## Background
Integrators of warehouse picking cells need a six-axis bin picking arm that takes mixed goods out of totes by suction. They order it from a catalogue, complete with its tool, and run it two shifts a day with their own technicians. We expect to build 300 a year.

## Goals
- Carry 25 kg on the flange, tool included, with its centre of mass 65 mm from the face, at a reach of 1,831 mm from the foot's axis to the wrist centre.
- With our tool, lift items of 7.5 kg at 1 g.
- Take single items with faces down to 40 mm, 100 mm below taller neighbours.
- Reach the floor of a 350 mm deep tote with nothing wider than 120 mm below its rim, and no loose line that can catch.
- Make six picks a minute between totes 110° apart.
- Return to a taught point within ±0.1 mm.
- Turn 300° about the foot.
- Hold the load when power fails.
- Let a technician change the tool without disturbing the arm.

## Constraints
- Mass with tool: 300 kg at most.
- Pedestal: four M16 anchors on a 292 mm square.
- Customers' other tools have a 57 mm spigot, eight M5 screws on a 72 mm circle and a hole for a 5 mm dowel.
- Existing cabinet: six 200 V servo amplifiers, 5 V and 24 V, RS-485.
- Cell supplies: air at 6 bar in a 10 mm tube; vacuum of 0.8 bar through a DN 40 cam-lock hose.
- Indoors, 0 to 45 °C, cardboard dust. ISO 10218-1 applies.
- Cost to build: 28,000 dollars.
- We machine, cut and harden gears (no tooth grinding), form and weld sheet, paint and assemble. Suppliers offer castings, forgings, extrusions, mouldings, pressings, springs, rubber, electronics and drive parts.

---

## What full reach asks of six axes

**1. Proportions.** J2 stands 75 mm ahead of J1. An 840 mm upper arm, a 215 mm elbow offset and an 890 mm forearm give 75 + 840 + √(215² + 890²) = 1,831 mm. The flange is 90 mm beyond the wrist centre, so the rated load puts 25 × 9.81 × 0.155 = 38 N m on J5, and on J4 when the wrist is bent square.

**2. Drives.** Link masses are estimates, so the needs of J1 to J3 are too.

| Axis | Need | Rated / peak, N m | Gearing |
|---|---|---|---|
| J1 | about 230 kg m² to swing | 760 / 2200 | 70:20 spur, 36.75 cycloidal |
| J2 | about 1,450 N m, arm level | 1500 / 3700 | 124 cycloidal |
| J3 | about 500 N m | 600 / 1500 | 101 cycloidal |
| J4 | 38 N m, 51 with our tool | 63 / 180 | two spur stages, 58.5 |
| J5 | 38 N m, 51 with our tool | 55 / 160 | spur and hypoid, 61.4 |
| J6 | 12 N m, load 50 mm off axis | 35 / 100 | spurs, hypoid, bevel, 39 |

J1's peak gives 2200 / 230 = 9.6 rad/s². A 110° swing at 210°/s then takes about 0.9 s.

**3. Bought cycloidal reducers at J1 to J3.** Their own main bearings carry the arm, so no separate bearing housings are needed. J2's twelve M12 carrier bolts, on a 136 mm circle, must each clamp 3700 / (12 × 0.15 × 0.068) = 30 kN. J3's twelve M10 hold 12 × 24 kN × 0.15 × 0.044 m = 1,900 N m by friction, against 1,500.

**4. Aluminium above the shoulder, iron below.** An iron upper arm of the same shape would weigh 2.7 times as much, and J2 has only about 50 N m to spare. Base and turret don't load J2, so they are grey and ductile iron. The upper arm is a closed section, about 152 by 97 mm at its slimmest, with 11 mm walls. Taken as a box, it sees roughly 20 MPa at J2's peak torque.

**5. Sand castings, for the cost aim.** The upper arm is over a metre long. At 300 a year, dies for seven housings would load each arm with tooling; milling them from solid would waste most of the metal. Sand moulds with cores suit both the volume and the closed shapes. To save cost, J1 and J3 also share one motor type, and J4 to J6 another.

## Lines that cannot catch in a tote

**6. A hollow forearm and wrist.** Hoses outside the wrist are simpler, but would drag over tote rims. Everything for the tool therefore runs through a 57 mm bore in forearm and flange; ahead of the elbow it lies open only across the wrist. The J5 and J6 motors sit in the forearm, 70 to 77 mm to one side; drive shafts from the elbow would fill the middle. Their cables lie between the 60 mm guide pipe and the 84 mm spindle bore, where 8 mm bundles have 12 mm.

**7. Nine small vacuum tubes.** One hose of 12 mm bore has the same area as nine of 4 mm (9 × 4² = 12²), but is too stiff for the bending wrist. A swivel at the tool lets the bundle stay untwisted.

**8. Valves on the elbow.** On the tool, the 3 kg of valves would come off the payload. At the base, the air would have the whole arm to travel before a cup moved. A steel tray behind the elbow carries them.

## Seven cups that reach past their neighbours

**9. Each cup extends by itself.** A fixed pad would land on the taller neighbours. Seven 30 mm cups stand 32 mm apart, each with 110 mm of stroke. A cup has two folds, together 13 mm tall with four walls of 1 mm, so pressing it flat takes 9 mm of the stroke. Four folds would take 18, and leave 92 of the 100 mm needed.

**10. Cylinder and suction tube in one.** Each cup's tube is the hollow rod of a 25 mm air cylinder, sliding over a fixed 12 mm stem that brings the vacuum. Extended lips are 372 mm from the flange. With the tool level and the item's centre 100 mm beyond the lips, J5 sees 7.5 × 9.81 × 0.562 = 41 N m, plus about 10 from the tool: 51 of its 55, to which the wrist head's own weight has still to be added. Cylinders stacked behind the tubes would add 110 mm and 8 N m, which J5 doesn't have.

**11. One shared return pressure.** Air at 3 bar extends a cup against a common 2 bar, with 113 − 35 = 78 N. This takes eight air tubes through the wrist instead of fourteen. A retracted cup shuts off its own vacuum against a plug.

## Little play without a gear grinder

**12. A split J4 ring gear.** Hardened, unground teeth run out, and need backlash. The ring is therefore in two halves, and four springs push them against both flanks of the pinion: 4 × 90 N × 0.068 m = 24 N m. Hypoid and bevel sets are bought lapped, and shimmed to their marked distances.

**13. Heat, cold and dust.** Steel spacers keep the J4 bearings' preload in an aluminium housing. Acetal bushes have barbs, because they shrink loose in the cold. Lip seals close the gear rooms.

**14. Holding and stopping.** Every motor has a spring-applied brake. The vacuum valve is open without current, because one that shuts would drop the item when 24 V fails. Urethane buffers stop J1 to J3; J1's meets a replaceable steel pin. A crash at speed bends it; whether it then stops the arm, as ISO 10218-1 asks, has to be worked out. J4 to J6 have no hard stops, only the controller's limits.

## How it is made

- Seven housings: sand cast, mostly with 1.5° draft, and 3 mm on machined faces.
- Gears: 16MnCr5, turned, hobbed and case-hardened.
- Spindle, hubs and flanges: steel, turned.
- Gearbox cover, motor plate and the tool's thick plates: aluminium, milled.
- Tool barrel: extruded with seven 24.4 mm bores, then bored to 25 mm; this saves drilling them from solid.
- Brackets and skins: laser-cut, bent where needed.
- Side cover and electronics box: ABS mouldings that need no slides.
- Bought: motors, reducers, lapped gear sets, bearings, seals, valves, cups and connectors.

## Cables, assembly and service

Power, encoder, bus and air lines rise through J1. Those of the J1 and J2 motors branch off at the turret; the rest climb the outside of the upper arm and part at the elbow.

1. Join base and turret through the J1 reducer, bolted from below.
2. Hang the upper arm with its two reducers; fit the J2 and J1 motors.
3. Add the elbow and J3 motor, slide in the J4 spindle cartridge, then its gears, cover and motor.
4. Fit the forearm, lay its cables, glue in the guide pipe, and add the bench-built wrist.
5. Add the valve pack and adapter, lay the tool's tubes, fit the tested tool, then lay the other lines and close the covers.

The tool plugs into its adapter and is held by six screws from outside.

## Check against the brief

| Target | Verdict |
|---|---|
| 25 kg at full reach | To be tested; J2 has about 3% in hand, on masses that must first be weighed |
| Reach 1,831 mm | Met, 1,831 |
| 7.5 kg at 1 g | Met with the tool plumb and all seven cups on the item: 7 × 547 mm² × 0.08 N/mm² = 306 N against 147; sideways swings and leaky goods to be tested |
| 40 mm faces | Met, 30 mm cup |
| 100 mm below neighbours | Met as drawn, 110 − 9 = 101 with the cup pressed flat, but tolerances may use up that 1 mm and must be summed; how well two folds follow a tilted face is to be tested |
| 350 mm tote, 120 mm width | Met with cups out: 108 mm across the bands' corners, and no drawn line enters the tote; the cell's vacuum hose, which plugs in under the elbow, must still be given a safe way there |
| Six picks a minute | To be tested; planned moves take 7.5 s |
| ±0.1 mm | To be tested; J1's spur backlash alone gives 0.2 / 87.5 / 36.75 × 1,831 = 0.11 mm from side to side |
| 300° turn | Met, 340° |
| Hold without power | Missed for the item: nothing backs up its vacuum, and without 24 V the cups retract. Before release, the cup valves must be changed for a kind that keeps its position without current. Their circuit board and leads, which have only one signal for each valve, must be laid out anew for two. A vessel with a check valve, beside the arm, must back up the vacuum; its volume has to be worked out from how much the goods leak. The model has none of these changes yet. For the arm, brakes on all six axes, to be tested |
| Tool change | To be tested; six screws, 17 push-in tubes and two ties. The ties clear the adapter after 40 + 30.5 = 70.5 mm, with only about 50 mm of slack in the air tubes when the wrist is straight; these must be longer, or a bent pose be worked out |
| 300 kg | Met, 262 estimated |
| Pedestal, other tools, cabinet, air and vacuum | Met, faces and connections as given; it must still be confirmed that the amplifiers give J2 its 20 A, 49 A at peak |
| Two shifts a day | Not shown; the lives of castings, gears, bearings and cables have to be calculated |
| 0 to 45 °C, dust, ISO 10218-1 | To be tested |
| 28,000 dollars | Not costed; served by 5 and the extruded barrel |

Weak spots that stay open:

- J1's reducer sees an estimated 3,800 N m of tilt at J2's peak, against 3,920 allowed. The supplier must confirm that rating, or J1 needs a larger reducer.
- J4's springs yield above 24 N m, so some play returns under the full side load; stiffer springs must be worked out.
- J5 and J6 at full speed in opposing senses would need 26 × (180 + 70) = 6,500 rpm from a 5,000 rpm motor; the controller must slow them.
- With J5 and J6 both near their ends the tubes bend too tightly for long life. The controller must bar that corner, and the tubes are wearing parts.
- Renewing the forearm's cables means taking off the wrist and freeing a glued pipe; a clamp must replace the glue.

design.py (build123d, millimetres) builds the pieces and their assembly, and ends with product, the parts list, where each made piece names the folder of its shop programs. Its other words: bodies: what moves as one, the first standing still; joins: how the copies of a body hold; joints: a tree, each at 0 in the pose drawn; stops: copies that meet at the end of a range; couples: gears, screws, belts and cables; order: each copy with the way it comes from, and how far; show: about six seconds of the product at work; stands: false if it is held, hung or bolted down; mounted: what a wall, door or bench holds; yearly: how many are made in a year; spec: the ratings, loads, sizes and flows of such a product; drives: what moves each axis; tools: tool points with their payload; harnesses: wires and cables with their ends, holds and runs, cut to length. Part 1 of 6:

FILE: design.py
"""Six-axis bin picking arm, 25 kg, reach 1831, with a hollow wrist, a valve pack on the elbow and a seven-cup suction tool.

Each link has a frame on its own axis. With the upper arm upright and the forearm level, x is forward, y to the robot's left and z up in all of them but the tool's, whose z points out of the flange.
"""

import functools
import math
from bisect import bisect
from itertools import accumulate
from typing import NamedTuple

from build123d import *


# ---------------------------------------------------------------- axes
J2_FORWARD, J2_HEIGHT = 75, 425
UPPER_ARM, ELBOW_OFFSET, FOREARM, WRIST_TO_FLANGE = 840, 215, 890, 90
WRIST_BORE = 57
BASE_HEADING = -128
POSE = {"J1": 84, "J2": 13, "J3": 43.5, "J4": 0, "J5": 33.5, "J6": 0}
LIMITS = {"J1": (-170, 170), "J2": (-100, 160), "J3": (-175, 70), "J4": (-200, 200), "J5": (-140, 140), "J6": (-270, 270)}

# ---------------------------------------------------------------- workshop sizes
LEAD_IN = 0.5
SLIP = 0.04  # off a spigot that slips into its seat
EASY = 0.12  # off the spigot of a bolted flange
TIGHT = 0.01  # of a bearing on its shaft, k5, and in its housing, N7; an outer ring that is clamped has as much play, H6
FLOAT = 0.2  # end play of a layshaft between its bearings
SHIM = 0.5  # nominal; each is chosen at assembly, in steps of 0.02, to the mounting distance that its lapped gear is marked with
STOCK = 3  # on machined faces of castings
DRAFT = 1.5
DRILL_POINT = 140
FINE_PITCH = {18: 1, 20: 1.5, 33: 1}
PITCH = {3: 0.5, 4: 0.7, 5: 0.8, 6: 1, 8: 1.25, 10: 1.5, 12: 1.75, **FINE_PITCH}
TAP_DRILL = {3: 2.5, 4: 3.3, 5: 4.2, 6: 5, 8: 6.8, 10: 8.5, 12: 10.2, 20: 18.5}
CLEARANCE = {3: 3.4, 4: 4.5, 5: 5.5, 6: 6.6, 8: 9, 10: 11, 12: 13.5, 16: 18}
COUNTERBORE = {3: 6.5, 4: 8, 5: 9.5, 6: 11, 8: 14.5, 10: 17.5, 12: 20}
CENTRE = [(0, 0)]
WAYS = {"+X": Vector(1, 0, 0), "-X": Vector(-1, 0, 0), "+Y": Vector(0, 1, 0), "-Y": Vector(0, -1, 0), "+Z": Vector(0, 0, 1), "-Z": Vector(0, 0, -1)}


# ================================================================ sketches and features
# An outline is a list of circles (u, v, radius), anticlockwise, with tangents between them; a negative radius is a hollow corner.
# Across X, (u, v) is (y, z); across Y it is (x, z); across Z it is (x, y).


def spot(way, level, u=0, v=0):
    return {"X": Vector(level, u, v), "Y": Vector(u, level, v), "Z": Vector(u, v, level)}[way[-1]]


def across(way, level):
    return {"X": Plane.YZ.offset(level), "Y": Plane.XZ.offset(-level), "Z": Plane.XY.offset(level)}[way[-1]]


def sense(way):
    return 1 if way[0] == "+" else -1


def opposite(way):
    return ("-" if way[0] == "+" else "+") + way[1]


def place(way, level, u=0, v=0, turn=0):
    """Where a piece stands whose own z points that way; turn counts from u toward v."""
    return Plane(spot(way, level, u, v), x_dir=spot(way, 0, *polar(1, turn)), z_dir=WAYS[way]).location


def polar(radius, angle, centre=(0, 0)):
    return centre[0] + radius * math.cos(math.radians(angle)), centre[1] + radius * math.sin(math.radians(angle))


def bearing_to(a, b):
    return math.degrees(math.atan2(b[1] - a[1], b[0] - a[0]))


def circle_of(diameter, count, first=0, centre=(0, 0)):
    return [polar(diameter / 2, first + k * 360 / count, centre) for k in range(count)]


def grid_of(width, height, centre=(0, 0)):
    return [(centre[0] + i * width / 2, centre[1] + j * height / 2) for i, j in ((1, -1), (1, 1), (-1, 1), (-1, -1))]


def disc(diameter, centre=(0, 0)):
    return [(*centre, diameter / 2)]


def oblong(u0, u1, v0, v1, radius=0):
    return [(u1 - radius, v0 + radius, radius), (u1 - radius, v1 - radius, radius), (u0 + radius, v1 - radius, radius), (u0 + radius, v0 + radius, radius)]


def centred(width, height, radius=0, centre=(0, 0)):
    return [(*p, radius) for p in grid_of(width - 2 * radius, height - 2 * radius, centre)]


def polygon(flats, sides, radius=0, first=0):
    return [(*p, radius) for p in circle_of((flats - 2 * radius) / math.cos(math.pi / sides), sides, first)]


def shifted(outline, origin, u_way=1, v_way=1):
    """An outline at another origin, with either axis turned round."""
    return [(origin[0] + u_way * u, origin[1] + v_way * v, r) for u, v, r in outline][::u_way * v_way]


def grown(outline, by):
    return [(u, v, r + by) for u, v, r in outline]


def mirrored(half):
    """An outline that is symmetric about v = 0, from its upper half."""
    return half + [(u, -v, r) for u, v, r in half[::-1] if v]


def corners(outline):
    """For each circle: where the outline meets it, the middle of its arc, and where it leaves."""
    normals = [bearing_to(a, b) - math.degrees(math.acos((a[2] - b[2]) / math.dist(a[:2], b[:2]))) for a, b in zip(outline, outline[1:] + outline[:1])]
    out = []
    for (u, v, r), first, last in zip(outline, normals[-1:] + normals, normals):
        sweep = (last - first) % 360 if r > 0 else -((first - last) % 360)
        out.append([polar(r, first + sweep * f, (u, v)) for f in (0, 0.5, 1)])
    return out


def sketch(outline, way="Z", level=0):
    if len(outline) == 1:
        u, v, r = outline[0]
        return Face(Wire.make_circle(r, across(way, level).shift_origin(spot(way, level, u, v))))
    arcs = [[spot(way, level, *p) for p in arc] for arc in corners(outline)]
    edges = []
    for (_, _, r), arc, following in zip(outline, arcs, arcs[1:] + arcs[:1]):
        edges += [Edge.make_three_point_arc(*arc)] if r else []
        edges.append(Edge.make_line(arc[2], following[0]))
    return Face(Wire(edges))


def prism(outline, way, start, end):
    return Solid.extrude(sketch(outline, way, start), spot(way, end - start))


def pad(outline, way, start, end, mode=Mode.ADD):
    extrude(sketch(outline, way, start), abs(end - start), dir=spot(way, end - start).normalized(), mode=mode)


def cut(outline, way, start, end):
    pad(outline, way, start, end, Mode.SUBTRACT)


def pierce(points, diameter, way, start, end):
    add([prism(disc(diameter, p), way, start, end) for p in points], mode=Mode.SUBTRACT)


def lofted(sections, way, ruled=True):
    """A body through (level, outline) sections."""
    return Solid.make_loft([sketch(outline, way, level).outer_wire() for level, outline in sections], ruled)


def drafted(outline, way, root, tip, draft=DRAFT):
    """A boss that has the outline at its tip, and widens toward its root."""
    return lofted([(root, grown(outline, abs(tip - root) * math.tan(math.radians(draft)))), (tip, outline)], way)


def half_section(points):
    """The face to revolve about z, from (radius, z) or (radius, z, fillet)."""
    face = Face(Wire.make_polygon([(p[0], 0, p[1]) for p in points]))
    for r, z, radius in (p for p in points if len(p) == 3):
        face = face.fillet_2d(radius, [face.vertices().sort_by_distance((r, 0, z))[0]])
    return face


def spun(points, way="+Z", centre=(0, 0)):
    return Solid.revolve(half_section(points), 360, Axis.Z).moved(place(way, 0, *centre))


def edges_at(shape, way, level):
    axis = WAYS["+" + way[-1]]
    return [e for e in shape.edges() if all(abs((e @ t).dot(axis) - level) < 0.01 for t in (0, 0.4, 1))]


def blended(sections, way, radius):
    """A body through three sections, rounded at the middle one."""
    body = lofted(sections, way)
    return body.fillet(radius, edges_at(body, way, sections[1][0]))


def flowing_section(z, x0, x1, outer, inner, parting, powers):
    """A section of the upper arm: two superelliptic halves that lean in from the parting by twice the draft."""
    x, half, edges = (x0 + x1) / 2, (x1 - x0) / 2, []
    for high, power in zip((outer - parting, inner - parting), powers):
        lean = math.tan(math.radians(2 * DRAFT)) * abs(high)
        turns = [k * math.pi / 400 for k in range(401)]
        rise = [abs(math.sin(t)) ** (2 / power) if 0 < k < 400 else 0 for k, t in enumerate(turns)]
        fine = [Vector(x + (half - lean * r) * math.copysign(abs(math.cos(t)) ** (2 / power), math.cos(t)), parting + high * r, z) for t, r in zip(turns, rise)]
        run = [0, *accumulate((b - a).length for a, b in zip(fine, fine[1:]))]
        spots = [(bisect(run, s := run[-1] * k / 12) - 1, s) for k in range(1, 12)]
        points = [fine[0], *(fine[i] + (fine[i + 1] - fine[i]) * ((s - run[i]) / (run[i + 1] - run[i])) for i, s in spots), fine[-1]]
        ways = [Vector(-lean, way * high, 0).normalized() * (run[-1] / 12) for way in (1, -1)]
        edges.append(Edge.make_spline(points, ways, parameters=list(range(13)), scale=False))
    return Wire(edges)


def barrel_end(row, depth, parting):
    """Rows that close a flowing body round a joint's axis, from the tip up to the row on that axis."""
    z, x0, x1, outer, inner = row
    shares = (0.12, 0.2, 0.3, 0.4, 0.5, 0.6, 0.7, 0.8, 0.87, 0.93, 0.97, 0.99)
    return [(z + depth * math.sqrt(1 - f * f), x0 * f, x1 * f, parting + (outer - parting) * f**0.7, parting + (inner - parting) * (1 - (1 - f) ** 4)) for f in shares]


def even_rows(rows, count=40):
    """Rows at even steps, on curves that pass through the given ones and never overshoot them."""
    steps = [math.hypot(b[0] - a[0], max(abs(v - u) for u, v in zip(a[1:], b[1:]))) for a, b in zip(rows, rows[1:])]
    rates = [[(v - u) / h for u, v in zip(a, b)] for a, b, h in zip(rows, rows[1:], steps)]
    slopes = [rates[0], *([2 * p * q / (p + q) if p * q > 0 else 0 for p, q in zip(a, b)] for a, b in zip(rates, rates[1:])), rates[-1]]
    out = []
    for i in range(count):
        s, k = i * sum(steps) / (count - 1), 0
        while k < len(steps) - 1 and s > steps[k]:
            s, k = s - steps[k], k + 1
        t, h = s / steps[k], steps[k]
        out.append([(1 + 2 * t) * (1 - t) ** 2 * a + t * (1 - t) ** 2 * h * p + t * t * (3 - 2 * t) * b + t * t * (t - 1) * h * q
                    for a, b, p, q in zip(rows[k], rows[k + 1], slopes[k], slopes[k + 1])])
    return out


def flowing_body(rows, parting, powers, wall=0):
    """A smooth link with a barrel at each end; with a wall, the room inside it."""
    rows = [(z, x0 + wall, x1 - wall, outer + wall, inner - wall) for z, x0, x1, outer, inner in rows]
    rows = barrel_end(rows[0], rows[0][1], parting) + rows + barrel_end(rows[-1], rows[-1][2], parting)[::-1]
    return Solid.make_loft([flowing_section(*row, parting, powers) for row in even_rows(rows)])


# ---------------------------------------------------------------- machined features; "way" points out of the metal, toward the cutter
class Facing(NamedTuple):
    """An open, flat face; a ring if it has a hole."""
    way: str
    level: float
    outline: list
    stock: float = STOCK + 1
    hole: float = 0

    def solids(self):
        return [prism(self.outline, self.way, self.level, self.level + sense(self.way) * self.stock)]


class Pocket(NamedTuple):
    """A pocket or window. A seat is a round one that fits, with a lead-in; open_to is the hole that is already there."""
    way: str
    level: float
    outline: list
    depth: float
    open_to: float = 0
    seat: bool = False

    def solids(self):
        if not self.seat:
            return [prism(self.outline, self.way, self.level, self.level - sense(self.way) * self.depth)]
        (u, v, r), = self.outline
        section = [(0, 0), (0, -self.depth), (r, -self.depth), (r, -LEAD_IN), (r + LEAD_IN, 0)]
        return [spun(section).moved(place(self.way, self.level, u, v))]


class Contour(NamedTuple):
    """The outside of a plate or boss, milled down to its outline."""
    way: str
    level: float
    outline: list
    depth: float
    stock: float = STOCK + 1

    def solids(self):
        ends = self.level, self.level - sense(self.way) * self.depth
        return [prism(grown(self.outline, self.stock), self.way, *ends) - prism(self.outline, self.way, *ends)]


class Holes(NamedTuple):
    """Like holes: drilled, flat (flat-bottomed), reamed, bored, or deep (bored at the end of a wider hole, which leads in); tapped if they have a thread."""
    way: str
    level: float
    points: list
    diameter: float
    depth: float
    kind: str = "drilled"
    thread: float = 0
    thread_depth: float = 0
    countersink: float = 0

    def solids(self):
        r = self.diameter / 2
        point = 0 if self.kind in ("flat", "bored", "deep") else r / math.tan(math.radians(DRILL_POINT / 2))
        mouth = [(r, -LEAD_IN), (r + LEAD_IN, 0)] if self.kind == "bored" else [(r, 0)]
        if self.thread:
            mouth = [(r, -self.thread_depth), (self.thread / 2, -self.thread_depth), (self.thread / 2, 0)]
        if self.countersink:
            mouth = [(r, r - self.countersink / 2), (self.countersink / 2, 0)]
        hole = spun([(0, 0), (0, -self.depth - point), (r, -self.depth), *mouth])
        return [hole.moved(place(self.way, self.level, *p)) for p in self.points]


class Radial(NamedTuple):
    """Like holes that point at an axis, with their mouths at this radius from it."""
    axis: str
    level: float
    centre: tuple
    radius: float
    angles: list
    hole: Holes

    def places(self):
        return [Plane(spot(self.axis, self.level, *polar(self.radius, a, self.centre)), x_dir=spot(self.axis, 1), z_dir=spot(self.axis, 0, *polar(1, a))).location for a in self.angles]

    def solids(self):
        return [solid.moved(at) for at in self.places() for solid in self.hole.solids()]


class LeadIn(NamedTuple):
    """Chamfers on the far mouths of through holes."""
    way: str
    level: float
    points: list
    diameter: float

    def solids(self):
        return Holes(self.way, self.level, self.points, self.diameter, 2 * LEAD_IN, "bored").solids()


class RingLeadIn(NamedTuple):
    """Cones at the mouths of bores, which close an O-ring as it goes in, to ISO 3601-2."""
    way: str
    level: float
    points: list
    diameter: float
    length: float = 1.5
    angle: float = 20

    def radius(self, depth):
        return self.diameter / 2 + (self.length - depth) * math.tan(math.radians(self.angle))

    def solids(self):
        cone = spun([(0, 0), (0, -self.length), (self.diameter / 2, -self.length), (self.radius(0), 0)])
        return [cone.moved(place(self.way, self.level, *p)) for p in self.points]


class BackFace(NamedTuple):
    """A round face behind a wall, cut through the bore on the axis."""
    way: str
    level: float
    outline: list
    width: float = 6

    def solids(self):
        return [prism(self.outline, self.way, self.level, self.level - sense(self.way) * self.width)]


def seat(way, level, diameter, depth, centre=(0, 0), open_to=0):
    return Pocket(way, level, disc(diameter, centre), depth, open_to, True)


def slot(way, level, start, end, width, depth):
    return Pocket(way, level, [(*start, width / 2), (*end, width / 2)], depth)


def tapped(way, level, points, size, engaged):
    thread_depth = math.ceil(engaged + 2 * PITCH[size])
    return Holes(way, level, points, TAP_DRILL[size], thread_depth + math.ceil(3.2 * PITCH[size]) / 2, thread=size, thread_depth=thread_depth)


class Bolts(NamedTuple):
    """Screws across the joint at "face"; their heads lie "grip" from it, that way."""
    way: str
    face: float
    points: list
    size: int
    length: float
    grip: float
    standard: str = "ISO4762"

    def level(self, height):
        return self.face + sense(self.way) * height

    def tapped(self, through=0):
        return tapped(self.way, self.face, self.points, self.size, through or self.length - self.grip)

    def clear(self):
        return Holes(self.way, self.level(self.grip), self.points, CLEARANCE[self.size], self.grip + 0.5)

    def clear_from_joint(self):
        return Holes(opposite(self.way), self.face, self.points, CLEARANCE[self.size], self.grip + 0.5)

    def sunk(self, thickness):
        return [Holes(self.way, self.level(thickness), self.points, COUNTERBORE[self.size], thickness - self.grip, "flat"), self.clear()]

    def places(self):
        return [place(self.way, self.level(self.grip), *p) for p in self.points]


def machine(features):
    for feature in features:
        add(feature.solids(), mode=Mode.SUBTRACT)


class Turning(NamedTuple):
    """A round piece on z = 0: steps of (diameter, up to z), outside and inside. A nose is the radius of both edges on z = 0.
    A flare is (diameter, length): over that length, this step widens as a cone to its wider neighbour."""
    outside: list
    inside: list = ()
    chamfer: float = LEAD_IN
    nose: float = 0
    flare: tuple = (0, 0)

    @property
    def length(self):
        return self.outside[-1][1]

    def contour(self, steps, out):
        """(radius, z) along the steps, with a lead-in on every edge that stands proud as seen from its end."""
        points, start, c = [], 0, self.chamfer
        for k, (d, end) in enumerate(steps):
            r = d / 2
            before, after = (all(out * (d - other) > 3 * c for other, _ in others) for others in (steps[:k], steps[k + 1:]))
            ahead, behind = (self.flare[1] * (d == self.flare[0] and any(other > d for other, _ in near)) for near in (steps[k - 1:k], steps[k + 1:k + 2]))
            points += [(r - out * c, start), (r, start + c)] if before and c else [(r, start + ahead)]
            points += [(r, end - c), (r - out * c, end)] if after and c else [(r, end - behind)]
            start = end
        return points

    def section(self):
        outside, inside = self.contour(self.outside, 1), self.contour(self.inside, -1) or [(0, 0), (0, self.length)]
        if self.nose:
            outside, inside = ([(side[1][0], 0, self.nose), *side[2:]] for side in (outside, inside))
        return half_section(outside + inside[::-1])


class Dome(NamedTuple):
    """A round cover on z = 0: a straight rim, a rounded edge, and a crown of a large radius."""
    diameter: float
    rim: float
    edge: float
    crown: float

    @property
    def slope(self):
        """Where edge and crown meet, in degrees."""
        return math.degrees(math.asin((self.diameter / 2 - self.edge) / (self.crown - self.edge)))

    @property
    def knee(self):
        return polar(self.edge, 90 - self.slope, (self.diameter / 2 - self.edge, self.rim))

    @property
    def height(self):
        return self.knee[1] + self.crown * (1 - math.cos(math.radians(self.slope)))


class Key(NamedTuple):
    """A DIN 6885 key along z, on the +x side of its shaft."""
    shaft: float
    width: float
    height: float
    sunk: float
    length: float

    def outline(self, start, play=0):
        return [(0, z, (self.width - play) / 2) for z in (start + self.width / 2, start + self.length - self.width / 2)]

    @property
    def floor(self):
        return self.shaft / 2 - self.sunk

    @property
    def roof(self):
        return self.floor + self.height + 0.2

    def seat(self, start):
        return Pocket("+X", self.shaft / 2 + 0.1, self.outline(start), self.sunk + 0.1)

    def keyway(self):
        return oblong(0, self.roof, -self.width / 2, self.width / 2)


class Gear(NamedTuple):
    """Involute spur teeth, 20 degrees, from z = start to end, with a tooth on +x."""
    # The shop has no gear grinder: the flanks stay as hobbed and hardened, with backlash for it
    module: float
    teeth: int
    start: float
    end: float
    shift: float = 0

    @property
    def tip(self):
        return self.module * (self.teeth + 2 + 2 * self.shift)

    @property
    def backlash(self):
        return 0.04 * self.module

    def gaps(self):
        """The ring that the hob takes away."""
        pitch, angle = self.module * self.teeth / 2, math.radians(20)
        base, tip, root = pitch * math.cos(angle), self.tip / 2 + 0.1, self.tip / 2 - 2.25 * self.module
        thickness = self.module * (math.pi / 2 + 2 * self.shift * math.tan(angle)) - self.backlash
        foot = max(base, root)

        def flank(r, tooth, side):
            roll = math.acos(min(base / r, 1))
            half = thickness / (2 * pitch) + math.tan(angle) - angle - math.tan(roll) + roll
            return Vector(*polar(r, tooth * 360 / self.teeth + side * math.degrees(half)), self.start)

        edges = []
        for k in range(self.teeth):
            for side in (-1, 1):
                edges.append(Edge.make_three_point_arc(*(flank(r, k, side) for r in (foot, (foot + tip) / 2, tip))))
                edges += [Edge.make_line(flank(root, k, side), flank(foot, k, side))] if root < foot else []
            edges += [Edge.make_line(flank(tip, k, -1), flank(tip, k, 1)), Edge.make_line(flank(root, k, 1), flank(root, k + 1, -1))]
        return Face(Wire.make_circle(tip + 1, Plane.XY.offset(self.start)), [Wire(edges)])

    def meshed(self, centre, mate, mate_centre, mate_turn):
        """The angle at which this gear stands in mesh with its mate."""
        line = bearing_to(mate_centre, centre)
        return line + 180 + (180 - (mate_turn - line) * mate.teeth) / self.teeth


def turned(turning, features=(), gear=None, key=None):
    with BuildPart() as piece:
        revolve(turning.section(), Axis.Z)
        if gear:
            extrude(gear.gaps(), gear.end - gear.start, dir=(0, 0, 1), mode=Mode.SUBTRACT)
        if key:
            cut(key.keyway(), "Z", 0, turning.length)
        machine(features)
    return piece.part


def ring(bore, outside, width, chamfer=0.3):
    return Turning([(outside, width)], [(bore, width)], chamfer)


class Sheet(NamedTuple):
    """A flat blank on z = 0, with its openings."""
    thickness: float
    outline: list
    openings: list = ()


def discs(diameter, points):
    return [disc(diameter, p) for p in points]


def blanked(sheet):
    with BuildPart() as piece:
        pad(sheet.outline, "Z", 0, sheet.thickness)
        for opening in sheet.openings:
            cut(opening, "Z", 0, sheet.thickness)
    return piece.part


# ================================================================ outer bodies of the links
# ---------------------------------------------------------------- base
FOOT, FOOT_HEIGHT, FOOT_CORNER = 343, 24, 26
BASE_RADIUS, BASE_TOP, BASE_WALL = 146, 222, 10
BOX_REAR, BOX_WIDTH, BOX_TOP = -300, 222, 172
J1_STOP_RADIUS, J1_STOP_ANGLE, J1_STOP_PAD = 184, 153, 194
J1_STOP = polar(J1_STOP_RADIUS, J1_STOP_ANGLE)
J1_STOP_LUG = [(*J1_STOP, 26), (*polar(BASE_RADIUS - 6, J1_STOP_ANGLE), 26)]


@functools.cache
def base_body():
    with BuildPart() as body:
        add(drafted(oblong(BOX_REAR - 2.5, -60, -BOX_WIDTH / 2, BOX_WIDTH / 2, 12), "Z", -STOCK, BOX_TOP, 1))
        fillet(edges_at(body.part, "Z", BOX_TOP), 8)
        add(drafted(disc(2 * BASE_RADIUS), "Z", -STOCK, BASE_TOP))
        fillet(body.edges(Select.NEW), 6)
        add(drafted(centred(FOOT - 1, FOOT - 1, FOOT_CORNER), "Z", -STOCK, FOOT_HEIGHT))
        fillet(edges_at(body.edges(Select.NEW), "Z", FOOT_HEIGHT), 5)
        add(drafted(J1_STOP_LUG, "Z", BOX_TOP - 9, J1_STOP_PAD))
    return body.part


# ---------------------------------------------------------------- turret
TURRET_UNDERSIDE, TURRET_PARTING, TURRET_DECK = 226, 284, 292
TURRET_PLAN = [(170, -106, 30), (96, 48, 88), (0, 8, 160), (-70, -76, 60)]
TURRET_WAIST = [(165, -103, 29), (88, 42, 82), (0, 7, 156), (-68, -74, 58)]
TURRET_SOLE = [(156, -100, 28), (66, 34, 74), (0, 3, 143), (-62, -76, 52)]
COWL_SECTIONS = [(TURRET_PARTING, TURRET_PLAN), (422, [(170, -106, 27.5), (90, 46, 85), (-3, 7, 155), (-70, -76, 57.5)]),
                 (560, [(170, -106, 25), (81, 43, 80), (-6, 6, 149), (-70, -76, 55)])]
SHOULDER_RADIUS, COWL_RADIUS = 121, 107
J2_AXIS = (J2_FORWARD, J2_HEIGHT)
TOWER_ARCH = [(206, 260, 0), (*J2_AXIS, SHOULDER_RADIUS), (-72, 430, -22), (-72, 378, 22), (-100, 260, 0)]
COWL_SWEEP = [(-150, 260, 0), (175, 260, 0), (175, 289, 0), (152, 400, -110), (-108, 498, 54), (-150, 552, 0)]
J2_MOTOR_FACE, TOWER_BACK, TUB_FLOOR, TUB_WALL = -80, -98, 258, 12
MOTOR_BAY = [(194, 240, 0), (*J2_AXIS, COWL_RADIUS), (0, 560, 20), (-200, 580, 0), (-200, 240, 0)]
J1_CENTRES, J1_MOTOR_ANGLE, J1_MOTOR_FACE = 112.5, 135, 306
J1_MOTOR = polar(J1_CENTRES, J1_MOTOR_ANGLE)
J1_MOTOR_PAD = [(*p, 14) for p in circle_of(146, 4, J1_MOTOR_ANGLE + 45, J1_MOTOR)]


def turret_tub():
    """The hollow behind the cowl, round the dome of the J1 gear and the boss of the J2 motor."""
    with BuildPart() as tub:
        add(lofted([(z, grown(outline, -TUB_WALL)) for z, outline in [(TUB_FLOOR, TURRET_WAIST), *COWL_SECTIONS[1:]]], "Z", ruled=False))
        pad(MOTOR_BAY, "Y", TOWER_BACK, 200, Mode.INTERSECT)
        fillet(edges_at(tub.part, "Z", TUB_FLOOR), 5)
        add(spun([(0, 240), (110, 240), (108, TURRET_DECK, 12), (0, TURRET_DECK)]), mode=Mode.SUBTRACT)
        cut([(*J2_AXIS, 90), (J2_FORWARD + 20, 540, 40)], "Y", TOWER_BACK, J2_MOTOR_FACE + STOCK)
    return tub.part


@functools.cache
def turret_body():
    with BuildPart() as body:
        pad(TOWER_ARCH, "Y", -145, 172)
        pad(COWL_SWEEP, "X", -200, 220, Mode.INTERSECT)
        pad(centred(440, 440), "Z", 250, TURRET_DECK)
        add(lofted(COWL_SECTIONS, "Z", ruled=False), mode=Mode.INTERSECT)
        add(lofted([(TURRET_UNDERSIDE - STOCK, TURRET_SOLE), (252, TURRET_WAIST), (TURRET_PARTING, TURRET_PLAN)], "Z", ruled=False))
        add(turret_tub(), mode=Mode.SUBTRACT)
        add(lofted([(TUB_FLOOR - 2, grown(J1_MOTOR_PAD, -12)), (TURRET_PARTING, grown(J1_MOTOR_PAD, 1)), (J1_MOTOR_FACE + STOCK, J1_MOTOR_PAD)], "Z"))
    return body.part


# ---------------------------------------------------------------- upper arm: z, rear, front, outer side, inner side
ARM_ROWS = [(0, -124, 124, -263, -166), (70, -128, 104, -264, -166), (150, -132, 62, -263, -165), (230, -142, 28, -261, -161), (320, -152, 6, -256, -155),
            (450, -156, -4, -246, -149), (580, -154, 2, -235, -141), (680, -146, 28, -226, -135), (770, -122, 74, -216, -132), (UPPER_ARM, -96, 96, -210, -131)]
ARM_PARTING, ARM_FULLNESS, ARM_WALL = -184, (3.2, 5), 11
J2_FLANGE_FACE, J3_FLANGE_FACE = -165, -130
J2_HUB, J3_HUB = 238, 183


@functools.cache
def upper_arm_body():
    with BuildPart() as body:
        add(flowing_body(ARM_ROWS, ARM_PARTING, ARM_FULLNESS))
        add(drafted(disc(J2_HUB), "Y", ARM_PARTING, J2_FLANGE_FACE + STOCK))
        add(drafted(disc(J3_HUB, (0, UPPER_ARM)), "Y", ARM_PARTING, J3_FLANGE_FACE + STOCK))
    return body.part


# ---------------------------------------------------------------- elbow housing; its origin is on the J4 line, above J3
J3_AXIS = (0, -ELBOW_OFFSET)
GEARBOX_REAR, GEARBOX_NOSE = 145, 300
GEARBOX_SECTIONS = [
    (GEARBOX_REAR + 1, [(109, -13.5, 76), (22, 84, 42), (-26, 84, 42), (-76, 30, 42), (-76, -84, 42), (50, -84, 42)]),
    (212, [(104, -14, 66), (22, 76, 42), (-26, 76, 42), (-74, 28, 42), (-74, -80, 42), (46, -80, 42)]),
    (GEARBOX_NOSE - 8, [(48, -14, 60), (12, 28, 62), (-12, 28, 62), (-30, 8, 62), (-44, -44, 52), (34, -44, 52)]),
]
GEARBOX_COVER = [(109, -13.5, 75), (22, 84, 40), (-26, 84, 40), (0, 0, 117)]
CRADLE = [(*J3_AXIS, 98), (256, -110, 22), (262, -60, 16), (160, -50, 12), (70, -40, -50)]
CRADLE_RIGHT, CRADLE_LEFT = -114, 30
J4_RING = 168


@functools.cache
def elbow_body():
    with BuildPart() as body:
        pad(CRADLE, "Y", CRADLE_RIGHT - 5, CRADLE_LEFT + 5)
        pad([(-110, CRADLE_RIGHT + 3, 0), (0, CRADLE_RIGHT, 0), (215, CRADLE_RIGHT + 45, 40), (290, CRADLE_RIGHT + 26, 0), (290, CRADLE_LEFT - 8, 0), (0, CRADLE_LEFT, 0),
             (-110, CRADLE_LEFT - 3, 0)], "Z", -330, 0, Mode.INTERSECT)
        fillet([edge for edge in body.edges(Select.NEW) if edge.center().Y < 0], 12)
        add(blended(GEARBOX_SECTIONS, "X", 60))
        pad(GEARBOX_COVER, "X", GEARBOX_REAR - STOCK, GEARBOX_REAR + 2)
        add(drafted(disc(J4_RING), "X", GEARBOX_NOSE - 12, GEARBOX_NOSE + STOCK, 8))
    return body.part


# ---------------------------------------------------------------- forearm, in the elbow's frame
FOREARM_ROOT, FOREARM_FLANGE, FOREARM_STEP, FOREARM_END = 321, 16, 622, 680
# Beyond the step only the motors' side runs on to the wrist; the tool's lines come out beside it
STEP_SIDE, STEP_CORNER = -32, 2
WRIST_JOINT = mirrored([(STEP_SIDE - 20, 0, 20), (-44, 67, 10), (-95, 46, 30), (-65, 0, 61)])
FOREARM_SECTIONS = [
    (FOREARM_ROOT - STOCK, mirrored([(6, 0, 73), (1, 7, 72), (-5, 5, 72), (-7, 0, 72)])),
    (FOREARM_ROOT + FOREARM_FLANGE + 1, mirrored([(6, 0, 73), (1, 7, 72), (-40, 20, 57), (-31, 0, 67)])),
    (368, mirrored([(0, 0, 64), (-32, 34, 45), (-87, 41, 36), (-64, 0, 61)])),
    (FOREARM_END + STOCK, mirrored([(0, 0, 42), (-46, 47, 30), (-95, 46, 30), (-65, 0, 61)])),
]


def forearm_step(end_wall=0, side_wall=0):
    """What the step takes from the forearm, with draft to both sides of the parting."""
    plan = oblong(FOREARM_STEP + STOCK - end_wall, FOREARM_END + 40, STEP_SIDE - side_wall, 80, STEP_CORNER + side_wall)
    leaning = grown(plan, 90 * math.tan(math.radians(DRAFT)))
    return lofted([(-90, leaning), (0, plan), (90, leaning)], "Z")


@functools.cache
def forearm_body():
    with BuildPart() as body:
        add(lofted(FOREARM_SECTIONS, "X"))
        add(forearm_step(), mode=Mode.SUBTRACT)
    return body.part


# ---------------------------------------------------------------- wrist case and head; their origin is the wrist centre
MOTOR_PLATE = 12
WRIST_REAR = FOREARM_END - FOREARM + MOTOR_PLATE
WRIST_INNER, WRIST_OUTER, WRIST_DISC = -62, -120, 72
# The neck flows from the forearm's outline through a waist into the J5 barrel: x, inner side, outer side, half height, inner and outer corner radius
WRIST_ROWS = [(WRIST_REAR - STOCK, STEP_SIDE, -126, 77, 10, 30), (-184, -34, -126, 75, 12, 30), (-164, -45, -126, 69, 16, 30), (-136, -55, -126, 61, 20, 29), (-104, -59, -125, 57, 22, 27),
              (-74, -60, -125, 57, 20, 24), (-52, -61, -124, 61, 16, 18), (-32, -62, -123, 67, 13, 11), (-8, -64, -121, 69, 13, 8)]
HEAD_RADIUS, HEAD_BACK, HEAD_FACE = 60, 18, 72
HEAD_HUB, HEAD_HUB_FACE, J5_BEARING = 90, -61, -71


def wrist_section(inner, outer, high, inner_corner, outer_corner):
    """Both flanks lean in from the parting."""
    return mirrored([(inner - 20, 0, 20), (inner - 2 - inner_corner, high - inner_corner, inner_corner), (outer + 1 + outer_corner, high - 1 - outer_corner, outer_corner), (outer + 30, 0, 30)])


@functools.cache
def wrist_case_body():
    with BuildPart() as body:
        add(lofted([(x, wrist_section(*sizes)) for x, *sizes in even_rows(WRIST_ROWS, 14)], "X", ruled=False))
        add(spun([(0, -WRIST_INNER - 4), (WRIST_DISC, -WRIST_INNER - 2, 10), (WRIST_DISC, -WRIST_OUTER + 2, 3), (0, -WRIST_OUTER + 4)], "-Y"))
    return body.part


@functools.cache
def head_body():
    with BuildPart() as body:
        add(spun([(0, HEAD_BACK - 2), (46, HEAD_BACK, 8), (HEAD_RADIUS, 32, 8), (HEAD_RADIUS, HEAD_FACE + 2), (0, HEAD_FACE + 4)], "+X"))
        add(spun([(0, 28), (38, 30, 8), (HEAD_HUB / 2 + 2, 44, 12), (HEAD_HUB / 2 + 2, 2 - HEAD_HUB_FACE), (0, 4 - HEAD_HUB_FACE)], "-Y"))
    return body.part


BASE = Rot(0, 0, BASE_HEADING)
TURRET = BASE * Rot(0, 0, POSE["J1"])
ARM = TURRET * Pos(J2_FORWARD, 0, J2_HEIGHT) * Rot(0, POSE["J2"], 0)
ELBOW = ARM * Pos(0, 0, UPPER_ARM) * Rot(0, POSE["J3"], 0) * Pos(0, 0, ELBOW_OFFSET)
FORE = ELBOW * Rot(POSE["J4"], 0, 0)
WRIST = FORE * Pos(FOREARM, 0, 0)
HEAD = WRIST * Rot(0, POSE["J5"], 0)
TOOL = HEAD * place("+X", WRIST_TO_FLANGE, turn=POSE["J6"])


# ================================================================ drives: catalogue sizes
class Motor(NamedTuple):
    """A servo motor: flange face on z = 0, shaft toward -z, sockets toward +x."""
    frame: float
    length: float
    brake: float
    cap: float
    flange: float
    pilot: float
    pilot_depth: float
    circle: float
    screw: int
    collar: float
    shaft_end: float
    end_screw: int
    key: Key
    socket: int = 23

    def bolts(self, way, face, centre, turn=0):
        return Bolts(way, face, circle_of(self.circle, 4, turn + 45, centre), self.screw, {4: 14, 8: 30}[self.screw], self.flange)

    def seat(self, way, face, centre, open_to=0):
        return seat(way, face, self.pilot, self.pilot_depth, centre, open_to)


class Reducer(NamedTuple):
    """A two-stage cycloidal reducer with its own main bearings; the carrier's face is z = 0."""
    ratio: float
    carrier: float
    body: float
    flange: float
    case_start: float
    flange_start: float
    flange_end: float
    length: float
    case_holes: list
    case_screw: int
    carrier_holes: list
    carrier_screw: int
    bore: list
    dowels: list = ()


class DiamondPin(NamedTuple):
    """A DIN 6321 C locating pin: shoulder on z = 0, shank toward -z, and the head's two lands toward +x and -x."""
    head: float
    height: float
    land: float
    shank: float
    sunk: float
    flank: float = 30
    nose: float = 3
    taper: float = 15


BIG_KEY, SMALL_KEY, WHEEL_KEY = Key(24, 8, 7, 4, 36), Key(10, 3, 3, 1.8, 14), Key(15, 5, 5, 3, 22)
LONG_KEY, SPINDLE_KEY = SMALL_KEY._replace(length=18), Key(100, 10, 8, 4.5, 22)
MAIN_MOTOR = Motor(130, 175, 52, 40, 14, 110, 4, 145, 8, 6, 56, 8, BIG_KEY)
SHOULDER_MOTOR = MAIN_MOTOR._replace(length=240, socket=40)
WRIST_MOTOR = Motor(60, 112, 34, 24, 7, 50, 3, 70, 4, 12, 27.5, 4, SMALL_KEY)
POWER_SOCKET_BACK, ENCODER_SOCKET_UP, SOCKET_STAND = 26, 11, 10
WRIST_SOCKETS = {"power": -9, "encoder": 9}  # sealed M12 sockets in the back of the small motors
J1_REDUCER = Reducer(36.75, 180, 210, 250, 8, 46, 66, 70.5, circle_of(233, 16)[1:], 10, circle_of(150, 9), 12, [(72, 39.9), (100.2, 50.1), (92.1, 70.5)])
J2_REDUCER = Reducer(124, 160, 200, J2_HUB, 8, 21, 43, 90, circle_of(220, 16), 10, [p for a in (-22, 0, 22) for p in circle_of(136, 4, a)], 12, [(42, 22), (26.2, 84)])
J3_REDUCER = Reducer(101, 124, 152, J3_HUB, 7, 15, 29, 72, circle_of(168, 16), 8, circle_of(88, 12, 15), 10, [(42, 24), (26.2, 66)], circle_of(106, 2, 90))
# The pilot centres the J3 carrier, and two diamond pins only clock it: they are pressed into the elbow with their lands across the line between them
J3_DOWEL, J3_DOWEL_HOLE_DEPTH = DiamondPin(8, 10, 1.6, 6, 9), 15
J1_INPUT = Turning([(100, 10), (92, 38), (124, 50), (92 - SLIP, 56)], [(72, 56)])
J2_INPUT = Turning([(40, 54), (26, 119)], [(BIG_KEY.shaft, 51), (CLEARANCE[8], 100), (COUNTERBORE[8], 119)])
J3_INPUT = Turning([(40, 54), (26, 84)], [(BIG_KEY.shaft, 51), (CLEARANCE[8], 84)])
J5_HYPOID_RATIO, J6_HYPOID_RATIO, BEVEL_RATIO = 45, 14, 1.5
BEARINGS = {"6800": (10, 19, 5), "6802": (15, 24, 5), "6001": (12, 28, 8), "7201B": (12, 32, 10), "7204B": (20, 47, 14), "NK20/16": (20, 28, 16),
            "71820": (100, 125, 13), "RA8008": (80, 96, 8), "J5": (70, 122, 10)}
SEALS = {"J1 seal": (70, 85, 8), "Input seal": (40, 62, 8), "J4 front seal": (110, 125, 6), "J4 rear seal": (90, 105, 8), "J5 seal": (HEAD_HUB, 100, 6),
         "J6 front seal": (85, 97, 6), "J6 rear seal": (62, 68, 4)}
BUFFER, BUFFER_HEIGHT, BUFFER_GRIP = 32, 30, 18
BUFFER_SPIGOT, BUFFER_SUNK = 22, 5  # the steel core stands in a socket, which takes the blow off the bolt
EYEBOLT, EYEBOLT_SHANK, EYEBOLT_SEAT = 12, 20.5, 32  # seats for DIN 580 M12 eyebolts, which bear 240 kg each on a slant and come out after lifting
# Each gear room has a grease inlet and an outlet. J2 and J3 are flushed from a port in the case's end, through ways in the carrier, to a duct beside the input seal
GREASE_CIRCLE, GREASE_WAY, GREASE_SEAL = 52, 6, (10, 4)
GREASE_GAP, GREASE_RECESS = 0.5, 2.6  # the boss stands clear of the case's end, and its O-ring bridges the gap with 22% of squeeze
REDUCER_PORT = polar(GREASE_CIRCLE / 2, 90)


def grease_plug(way, face, *points, size=10):
    return Bolts(way, face, list(points), size, size, 0, "ISO4026")


def grease_duct(axis, level, centre, radius, angle, depth):
    return Radial(axis, level, centre, radius, [angle], tapped("+Z", 0, CENTRE, 10, 10)._replace(depth=depth))


def buffer_bolt(way, face, point, length=35):
    return Bolts(way, face, [point], 12, length, BUFFER_GRIP)


def buffer_socket(bolt):
    return [Holes(bolt.way, bolt.face, bolt.points, BUFFER_SPIGOT, BUFFER_SUNK + 0.3, "flat"), bolt.tapped()]


# ---------------------------------------------------------------- tie plates: the lines lie across them, between the slots
BRACKET_SHEET, BRACKET_BEND = 4, 4
TIE_PITCH, TIE_LANES = 20, {"bundle": 60, "hose": 85, "bus": 101}
TIE_PLATE = Sheet(5, oblong(-10, 118, -15, 15, 5), discs(CLEARANCE[6], [(0, 0), (TIE_PITCH, 0)]) + [centred(5, 10, 2, (x, 0)) for x in (45, 76, 93, 109)])


def tie_bolts(way, face, first, turn):
    return Bolts(way, face, [first, polar(TIE_PITCH, turn, first)], 6, 16, TIE_PLATE.thickness, "ISO7380")


def tie_place(bolts):
    return place(bolts.way, bolts.face, *bolts.points[0], bearing_to(*bolts.points))


def boss_round(bolts, radius):
    return [(*p, radius) for p in bolts.points]


def tie_bridge(x, y, foot, top):
    """A cast bridge along x, for a cable tie."""
    return prism(oblong(x - 15, x + 15, foot, top, 5), "Y", y - 3.5, y + 3.5) - prism(oblong(x - 7, x + 7, top - 16, top - 6, 3), "Y", y - 4, y + 4)


def make_tie_plate():
    return blanked(TIE_PLATE)


# The loop plate lies on the tie plate at the upper arm's head, and turns the thick conduit forward into its own loop; its x points forward
HEAD_TIE_TURN, LOOP_TIE = 160, (40, 10)
LOOP_HOLES = [polar(TIE_PITCH, HEAD_TIE_TURN), (0, 0)]
LOOP_PLATE = Sheet(BRACKET_SHEET, [*((*p, 10) for p in LOOP_HOLES), *((LOOP_TIE[0] + 4, LOOP_TIE[1] + up, 6) for up in (-17, 17)), (LOOP_TIE[0] - 8, LOOP_TIE[1] + 17, 6)],
                   discs(CLEARANCE[6], LOOP_HOLES) + [centred(10, 4, 1.5, p) for p in circle_of(32, 2, 90, LOOP_TIE)])


def make_loop_plate():
    return blanked(LOOP_PLATE)


# ================================================================ base and J1
ANCHOR_SQUARE = 292  # four M16 anchors
BASE_CEILING, J1_SEAT, J1_PILOT = 138, 160, 4
BOX_WINDOW = oblong(-86, 86, 20, 152, 12)
SLEEVE_SEAT = 12
J1_SLEEVE = Turning([(84.1, SLEEVE_SEAT), (70, 148)], [(64, 148)], 1)
J1_CARRIER_BOLTS = Bolts("-Z", J1_SEAT, J1_REDUCER.carrier_holes, 12, 40, 20)
PANEL_SCREWS = Bolts("-X", BOX_REAR, [(y, z) for y in (-97, 97) for z in (22, 86, 150)], 5, 12, 5, "ISO7380")
BASE_TIE = tie_bolts("-Z", 40, (-140, -88), 90)
# The turret's buffer meets this pin 1.9 degrees beyond each limit of J1. The pin bears the motor's peak torque; a crash at speed bends it, and it is renewed
STOP_PIN, STOP_PIN_SUNK, STOP_PIN_FACE = Turning([(20.03, 62)], chamfer=1), 34, J1_STOP_PAD - 1.5
BASE_EARTH = Bolts("+Z", BOX_TOP - 1.5, [(-262, -78)], 8, 10, 0.8)  # for the cell's earth conductor
BASE_EYES, BASE_EYE_FACE = grid_of(200, 304), FOOT_HEIGHT - 2  # the robot is folded, and lifted by four slings that pass up its sides
# J1 is flushed from a duct in the base, by a recess under the carrier and ways through it, up to the turret's plugs
J1_GREASE_CIRCLE, J1_GREASE_ANGLE, J1_GREASE_WELL = 116, 260, 14
J1_GREASE_DUCT = grease_duct("Z", J1_SEAT - 9, (0, 0), BASE_RADIUS + 2, J1_GREASE_ANGLE, 72)

BASE_CUTS = [
    Facing("-Z", 0, oblong(BOX_REAR - 10, FOOT / 2 + 2, -FOOT / 2 - 2, FOOT / 2 + 2)),
    *J1_CARRIER_BOLTS.sunk(J1_SEAT - BASE_CEILING + 1),
    Facing("-Z", BASE_TIE.face, boss_round(BASE_TIE, 15)),
    BASE_TIE.tapped(),
    Holes("-Z", 0, grid_of(ANCHOR_SQUARE, ANCHOR_SQUARE), CLEARANCE[16], FOOT_HEIGHT + 1),
    tapped("-Z", 0, BASE_EYES, EYEBOLT, FOOT_HEIGHT),
    Holes("+Z", FOOT_HEIGHT + 1, BASE_EYES, EYEBOLT_SEAT, FOOT_HEIGHT + 1 - BASE_EYE_FACE, "flat"),
    seat("+Z", J1_SEAT + J1_PILOT, J1_REDUCER.carrier + SLIP, J1_PILOT, open_to=66),
    seat("+Z", J1_SEAT, 84, SLEEVE_SEAT, open_to=66),
    Pocket("+Z", J1_SEAT, disc(J1_GREASE_CIRCLE + GREASE_WAY + 4), 3, 66),
    slot("+Z", J1_SEAT, *(polar(r, J1_GREASE_ANGLE) for r in (J1_GREASE_CIRCLE / 2, 76)), 11, J1_GREASE_WELL),
    Pocket("+Z", J1_STOP_PAD, disc(30, J1_STOP), J1_STOP_PAD - STOP_PIN_FACE),
    Holes("+Z", STOP_PIN_FACE, [J1_STOP], 20, STOP_PIN_SUNK, "bored"),
    Pocket("+Z", BOX_TOP, boss_round(BASE_EARTH, 12), BOX_TOP - BASE_EARTH.face),
    BASE_EARTH.tapped(11),
    Facing("-X", BOX_REAR, oblong(-116, 116, -1, BOX_TOP + 1), 9),
    PANEL_SCREWS.tapped(),
]


@functools.cache
def base_rooms():
    """The reducer's well, and the cable room under it with its tunnel to the connector plate."""
    inner = BASE_RADIUS - BASE_WALL
    with BuildPart() as rooms:
        add(spun([(0, -STOCK), (inner + 5, -STOCK), (inner + 2, BASE_CEILING + 10, 10), (105, BASE_CEILING + 10, 6), (92, BASE_CEILING, 6), (33, BASE_CEILING, 10),
                  (33, J1_SEAT + J1_PILOT), (inner - 1, J1_SEAT + J1_PILOT, 8), (inner, BASE_TOP), (0, BASE_TOP)]))
        pad(oblong(BOX_REAR + 18, -115, -104, 104, 10), "Z", -STOCK, BASE_CEILING + 8)
        pad(oblong(BOX_REAR + 18, -190, -102, 102, 10), "Z", BASE_CEILING, BOX_TOP - BASE_WALL)
        pad(BOX_WINDOW, "X", BOX_REAR - 12, BOX_REAR + 30)
        cut(boss_round(BASE_TIE, 12), "Z", BASE_TIE.face - STOCK, BASE_TIE.face + 20)
        cut(oblong(-150, -130, -112, -80), "Z", BASE_TIE.face + 2, BASE_TIE.face + 20)
        cut([(*polar(r, J1_GREASE_ANGLE), 11) for r in (98, BASE_RADIUS)], "Z", BASE_CEILING + 2, J1_SEAT)  # the rib round the grease duct
    return rooms.part


def make_base():
    with BuildPart() as base:
        add(base_body())
        add(base_rooms(), mode=Mode.SUBTRACT)
        machine([*BASE_CUTS, J1_GREASE_DUCT])
    return base.part


def make_stop_pin():
    return turned(STOP_PIN)


def make_j1_sleeve():
    return turned(J1_SLEEVE)


class Socket(NamedTuple):
    """A heavy-duty connector: its place, and the pitch of its screws and the length of its opening."""
    at: tuple
    holes: float
    opening: float


# The connector plate: u is the robot's left, v is up, and its z points into the base
SOCKETS = POWER_SOCKET, SIGNAL_SOCKET = Socket((-58, 86), 130, 112), Socket((-8, 72), 83, 65)  # sizes 24B and 10B
SOCKET_HOLES, SOCKET_WIDTH = 32, 35
AIR_INLET, EARTH_STUD, BATTERY = (-8, 136), (40, 141), (52, 86)
JUNCTION_BOARD, JUNCTION_HOLES, JUNCTION_STANDOFF = (56, 84), (46, 74), 16
BOARD, STANDOFF, LEAD_HOLE = 1.6, 4.2, 13
LEAD_BUSH = Turning([(LEAD_HOLE, PANEL_SCREWS.grip), (15, 1.5)], [(10.5, PANEL_SCREWS.grip + 1.5)], 0.3)  # lines the hole for the battery's leads
SOCKET_SCREWS = Bolts("-Z", 0, [p for socket in SOCKETS for p in grid_of(SOCKET_HOLES, socket.holes, socket.at)], 4, 8, 4)
BATTERY_SCREWS = Bolts("-Z", 0, grid_of(*JUNCTION_HOLES, BATTERY), 3, 8, 3)
JUNCTION_SCREWS = Bolts("+Z", JUNCTION_STANDOFF, BATTERY_SCREWS.points, 3, 6, BOARD)
EARTH_SCREW = Bolts("+Z", PANEL_SCREWS.grip, [EARTH_STUD], 5, 6, 0.6)
CONNECTOR_PLATE = Sheet(PANEL_SCREWS.grip, oblong(-105, 105, 10, 162, 8), [
    *discs(CLEARANCE[5], PANEL_SCREWS.points), *(centred(SOCKET_WIDTH, socket.opening, 3, socket.at) for socket in SOCKETS), disc(20.4, AIR_INLET), disc(LEAD_HOLE, BATTERY)])
CONNECTOR_PLATE_CUTS = [SOCKET_SCREWS.tapped(CONNECTOR_PLATE.thickness), tapped("-Z", 0, [EARTH_STUD], 5, CONNECTOR_PLATE.thickness),
                        Holes("-Z", 0, BATTERY_SCREWS.points, STANDOFF, CONNECTOR_PLATE.thickness + 1)]


def make_connector_plate():
    with BuildPart() as plate:
        add(blanked(CONNECTOR_PLATE))
        machine(CONNECTOR_PLATE_CUTS)
    return plate.part


def make_junction_board():
    return blanked(Sheet(BOARD, centred(*JUNCTION_BOARD), discs(3.2, grid_of(*JUNCTION_HOLES))))


J1_PINION_TEETH, J1_GEAR_TEETH = Gear(2.5, 20, 27, 51), Gear(2.5, 70, 0, 20)
J1_PINION = Turning([(40, 27), (J1_PINION_TEETH.tip, 51)], [(BIG_KEY.shaft, 51)])
J1_GEAR = Turning([(J1_GEAR_TEETH.tip, 20)], [(92, 20)])
J1_INPUT_LEVEL, J1_GEAR_LEVEL = 200, 250
J1_GEAR_BOLTS = Bolts("+Z", 0, circle_of(108, 6), 6, 20, 12)
J1_GEAR_CUTS = J1_GEAR_BOLTS.sunk(J1_GEAR.length)


def make_j1_pinion():
    return turned(J1_PINION, gear=J1_PINION_TEETH, key=BIG_KEY)


def make_j1_centre_gear():
    return turned(J1_GEAR, J1_GEAR_CUTS, J1_GEAR_TEETH)


# ================================================================ turret and J2
J2_SEAT, J2_PILOT = J2_FLANGE_FACE + J2_REDUCER.flange_end, 6
J1_CASE_BOLTS = Bolts("-Z", TURRET_UNDERSIDE, circle_of(233, 16, J1_MOTOR_ANGLE)[1:], 10, 35, 20)
J1_MOTOR_BOLTS = MAIN_MOTOR.bolts("+Z", J1_MOTOR_FACE, J1_MOTOR, J1_MOTOR_ANGLE)
J2_MOTOR_BOLTS = SHOULDER_MOTOR.bolts("+Y", J2_MOTOR_FACE, J2_AXIS)
J2_CARRIER_BOLTS = Bolts("+Y", J2_SEAT, [(J2_FORWARD + u, J2_HEIGHT + v) for u, v in J2_REDUCER.carrier_holes], 12, 45, 26)
TURRET_TIE = tie_bolts("+Y", TOWER_BACK + 10, (-66, 346), 105)
FLANK_TIE = tie_bolts("-Y", -130, (-66, 315), 180)
TURRET_BRIDGE = (-10, -62, TURRET_DECK - 6, TURRET_DECK + 18)
SHOULDER_BRACKET_BOLTS = Bolts("-Y", -131, [(0, 276), (24, 276)], 6, 16, BRACKET_SHEET, "ISO7380")
TURRET_STOPS = [buffer_bolt("-Z", TURRET_UNDERSIDE, polar(J1_STOP_RADIUS, J1_STOP_ANGLE - 180)),
                *(buffer_bolt("-Y", J2_SEAT - J2_PILOT, polar(152, angle, J2_AXIS)) for angle in (199, 266))]
J1_GREASE_PLUG, J1_GREASE_OUTLET = grease_plug("+Z", TURRET_DECK, (25, 62)), grease_plug("-Y", -128, (63, 241))
J2_GREASE_DUCT = grease_duct("Y", J2_SEAT + 8, J2_AXIS, SHOULDER_RADIUS, 135, 79)
COWL_HOLES = [tapped("+X", x, [p], 5, 7) for x, p in ((185, (8, 370)), (183, (48, 325)))]  # for a user's clips
TOWER_LUG = oblong(178, 198, -135, -104, 4)  # the datum for mastering J2; it ends within the flank on which the casting lies for milling
TOWER_EYE, TOWER_EYE_FACE = (J2_FORWARD, -109), J2_HEIGHT + SHOULDER_RADIUS + 10
TUB_EYES = [(98, 76), (-112, -36)]  # with the tower's eye they stand round the turret's centre of mass
TURRET_EYES = [(TOWER_EYE, TOWER_EYE_FACE - 24, TOWER_EYE_FACE), *((eye, TUB_FLOOR - 2, TURRET_DECK + 1) for eye in TUB_EYES)]  # place, root and face of each boss
TURRET_CUTS = [
    Facing("-Z", TURRET_UNDERSIDE, grown(TURRET_SOLE, 4), hole=186),
    seat("-Z", TURRET_UNDERSIDE, J1_REDUCER.body + SLIP, 5, open_to=190),
    J1_CASE_BOLTS.tapped(),
    Facing("+Z", J1_MOTOR_FACE, boss_round(J1_MOTOR_BOLTS, 16)),
    MAIN_MOTOR.seat("+Z", J1_MOTOR_FACE, J1_MOTOR),
    Pocket("+Z", J1_MOTOR_FACE - MAIN_MOTOR.pilot_depth, disc(59, J1_MOTOR), 67),
    seat("-Z", 275, SEALS["J1 seal"][1], 9, open_to=76),
    J1_MOTOR_BOLTS.tapped(),
    J1_GREASE_PLUG.tapped(19),
    *(Pocket("+Z", face + STOCK, disc(EYEBOLT_SEAT + 4, eye), STOCK) for eye, _, face in TURRET_EYES),
    *(tapped("+Z", face, [eye], EYEBOLT, EYEBOLT_SHANK) for eye, _, face in TURRET_EYES),
    Facing("-Y", J2_SEAT - J2_PILOT, disc(2 * SHOULDER_RADIUS + 6, J2_AXIS), 9, 150),
    Facing("-Y", SHOULDER_BRACKET_BOLTS.face, oblong(-16, 40, 216, 298, 10), 9),
    Facing("-Y", FLANK_TIE.face, oblong(-112, -52, 297, 333, 10), 9),
    *(Facing("-Y", stop.face, boss_round(stop, 18), 9) for stop in TURRET_STOPS[1:]),
    seat("-Y", J2_SEAT - J2_PILOT, J2_REDUCER.carrier + SLIP, J2_PILOT, J2_AXIS, 88),
    SHOULDER_BRACKET_BOLTS.tapped(),
    FLANK_TIE.tapped(),
    *(hole for stop in TURRET_STOPS for hole in buffer_socket(stop)),
    Holes("-Y", J1_GREASE_OUTLET.level(8), J1_GREASE_OUTLET.points, COUNTERBORE[10], 8, "flat"),
    J1_GREASE_OUTLET.tapped()._replace(depth=64),
    Facing("+Y", J2_MOTOR_FACE, disc(172, J2_AXIS), hole=56),
    Facing("+Y", TURRET_TIE.face, boss_round(TURRET_TIE, 14)),
    SHOULDER_MOTOR.seat("+Y", J2_MOTOR_FACE, J2_AXIS, 46),
    seat("+Y", J2_MOTOR_FACE - MAIN_MOTOR.pilot_depth, *SEALS["Input seal"][1:], J2_AXIS, 46),
    *J2_CARRIER_BOLTS.sunk(J2_MOTOR_FACE - J2_SEAT),
    J2_MOTOR_BOLTS.tapped(),
    TURRET_TIE.tapped(),
]


@functools.cache
def turret_rooms():
    """The room of the J1 centre gear, the cable hole above it, and the way of the J2 input gear"""
    with BuildPart() as rooms:
        add(spun([(0, TURRET_UNDERSIDE - STOCK), (96, TURRET_UNDERSIDE - STOCK), (95, 275, 4), (38, 275), (38, TURRET_DECK + 30), (0, TURRET_DECK + 30)]))
        pad(disc(52, J1_MOTOR), "Z", 238, J1_MOTOR_FACE + STOCK)
        pad(disc(J2_REDUCER.carrier - 2 * STOCK, J2_AXIS), "Y", -140, J2_SEAT - STOCK)
        pad(disc(88, J2_AXIS), "Y", -140, J2_SEAT + 12)
        pad(disc(46, J2_AXIS), "Y", -140, J2_MOTOR_FACE)
        pad(disc(56, J2_AXIS), "Y", J2_MOTOR_FACE - 9, J2_MOTOR_FACE + STOCK)
    return rooms.part


@functools.cache
def turret_with_boss():
    with BuildPart() as turret:
        add(turret_body())
        add(drafted(boss_round(TURRET_TIE, 11), "Y", TOWER_BACK - 1, TURRET_TIE.level(STOCK), 5))
        add(tie_bridge(*TURRET_BRIDGE))
        for eye, root, face in TURRET_EYES:
            add(drafted(disc(EYEBOLT_SEAT, eye), "Z", root, face + STOCK))
        add(lofted([(TURRET_PARTING - 18, TOWER_LUG), (TURRET_PARTING, grown(TOWER_LUG, 0.6)), (TURRET_PARTING + 5, TOWER_LUG)], "Z"))
    return turret.part


def make_turret():
    with BuildPart() as turret:
        add(turret_with_boss())
        add(turret_rooms(), mode=Mode.SUBTRACT)
        machine([*TURRET_CUTS, *COWL_HOLES, J2_GREASE_DUCT])
    return turret.part


SHOULDER_BRACKET_WIDTH, SHOULDER_BRACKET_HEIGHT, SHOULDER_BRACKET_REACH = 44, 60, 80
SHOULDER_BRACKET_AT = (12, SHOULDER_BRACKET_BOLTS.face, 226)
SHOULDER_BRACKET_HOLES = [(u - SHOULDER_BRACKET_AT[0], v - SHOULDER_BRACKET_AT[2]) for u, v in SHOULDER_BRACKET_BOLTS.points]
SHOULDER_LANES = {"bundle": -29, "hose": -50, "bus": -65}
SHOULDER_BRACKET_SLOTS = [centred(10, 4, 1.5, (0, y)) for y in (-20, -42, -57, -73)]


def angle_section(along, up, thickness=BRACKET_SHEET, radius=BRACKET_BEND):
    """A right-angle bend with its outer corner at the origin; one leg runs toward -u, the other toward +v."""
    centre = (-thickness - radius, thickness + radius)
    return [(-along, 0, 0), (*centre, thickness + radius), (0, up, 0), (-thickness, up, 0), (*centre, -radius), (-along, thickness, 0)]


def make_shoulder_bracket():
    with BuildPart() as bracket:
        pad(angle_section(SHOULDER_BRACKET_REACH, SHOULDER_BRACKET_HEIGHT), "X", -SHOULDER_BRACKET_WIDTH / 2, SHOULDER_BRACKET_WIDTH / 2)
        pierce(SHOULDER_BRACKET_HOLES, CLEARANCE[6], "Y", -BRACKET_SHEET, 0)
        for opening in SHOULDER_BRACKET_SLOTS:
            cut(opening, "Z", 0, BRACKET_SHEET)
    return bracket.part


# ================================================================ upper arm
J2_CASE_BOLTS = Bolts("+Y", J2_FLANGE_FACE, J2_REDUCER.case_holes, 10, 40, 22)
J3_CASE_BOLTS = Bolts("+Y", J3_FLANGE_FACE, [(u, UPPER_ARM + v) for u, v in J3_REDUCER.case_holes], 8, 30, 14)
ARM_TIES = [tie_bolts("-Y", -262, (-76, 110), 180), tie_bolts("-Y", -224, (-104, 697), HEAD_TIE_TURN)]
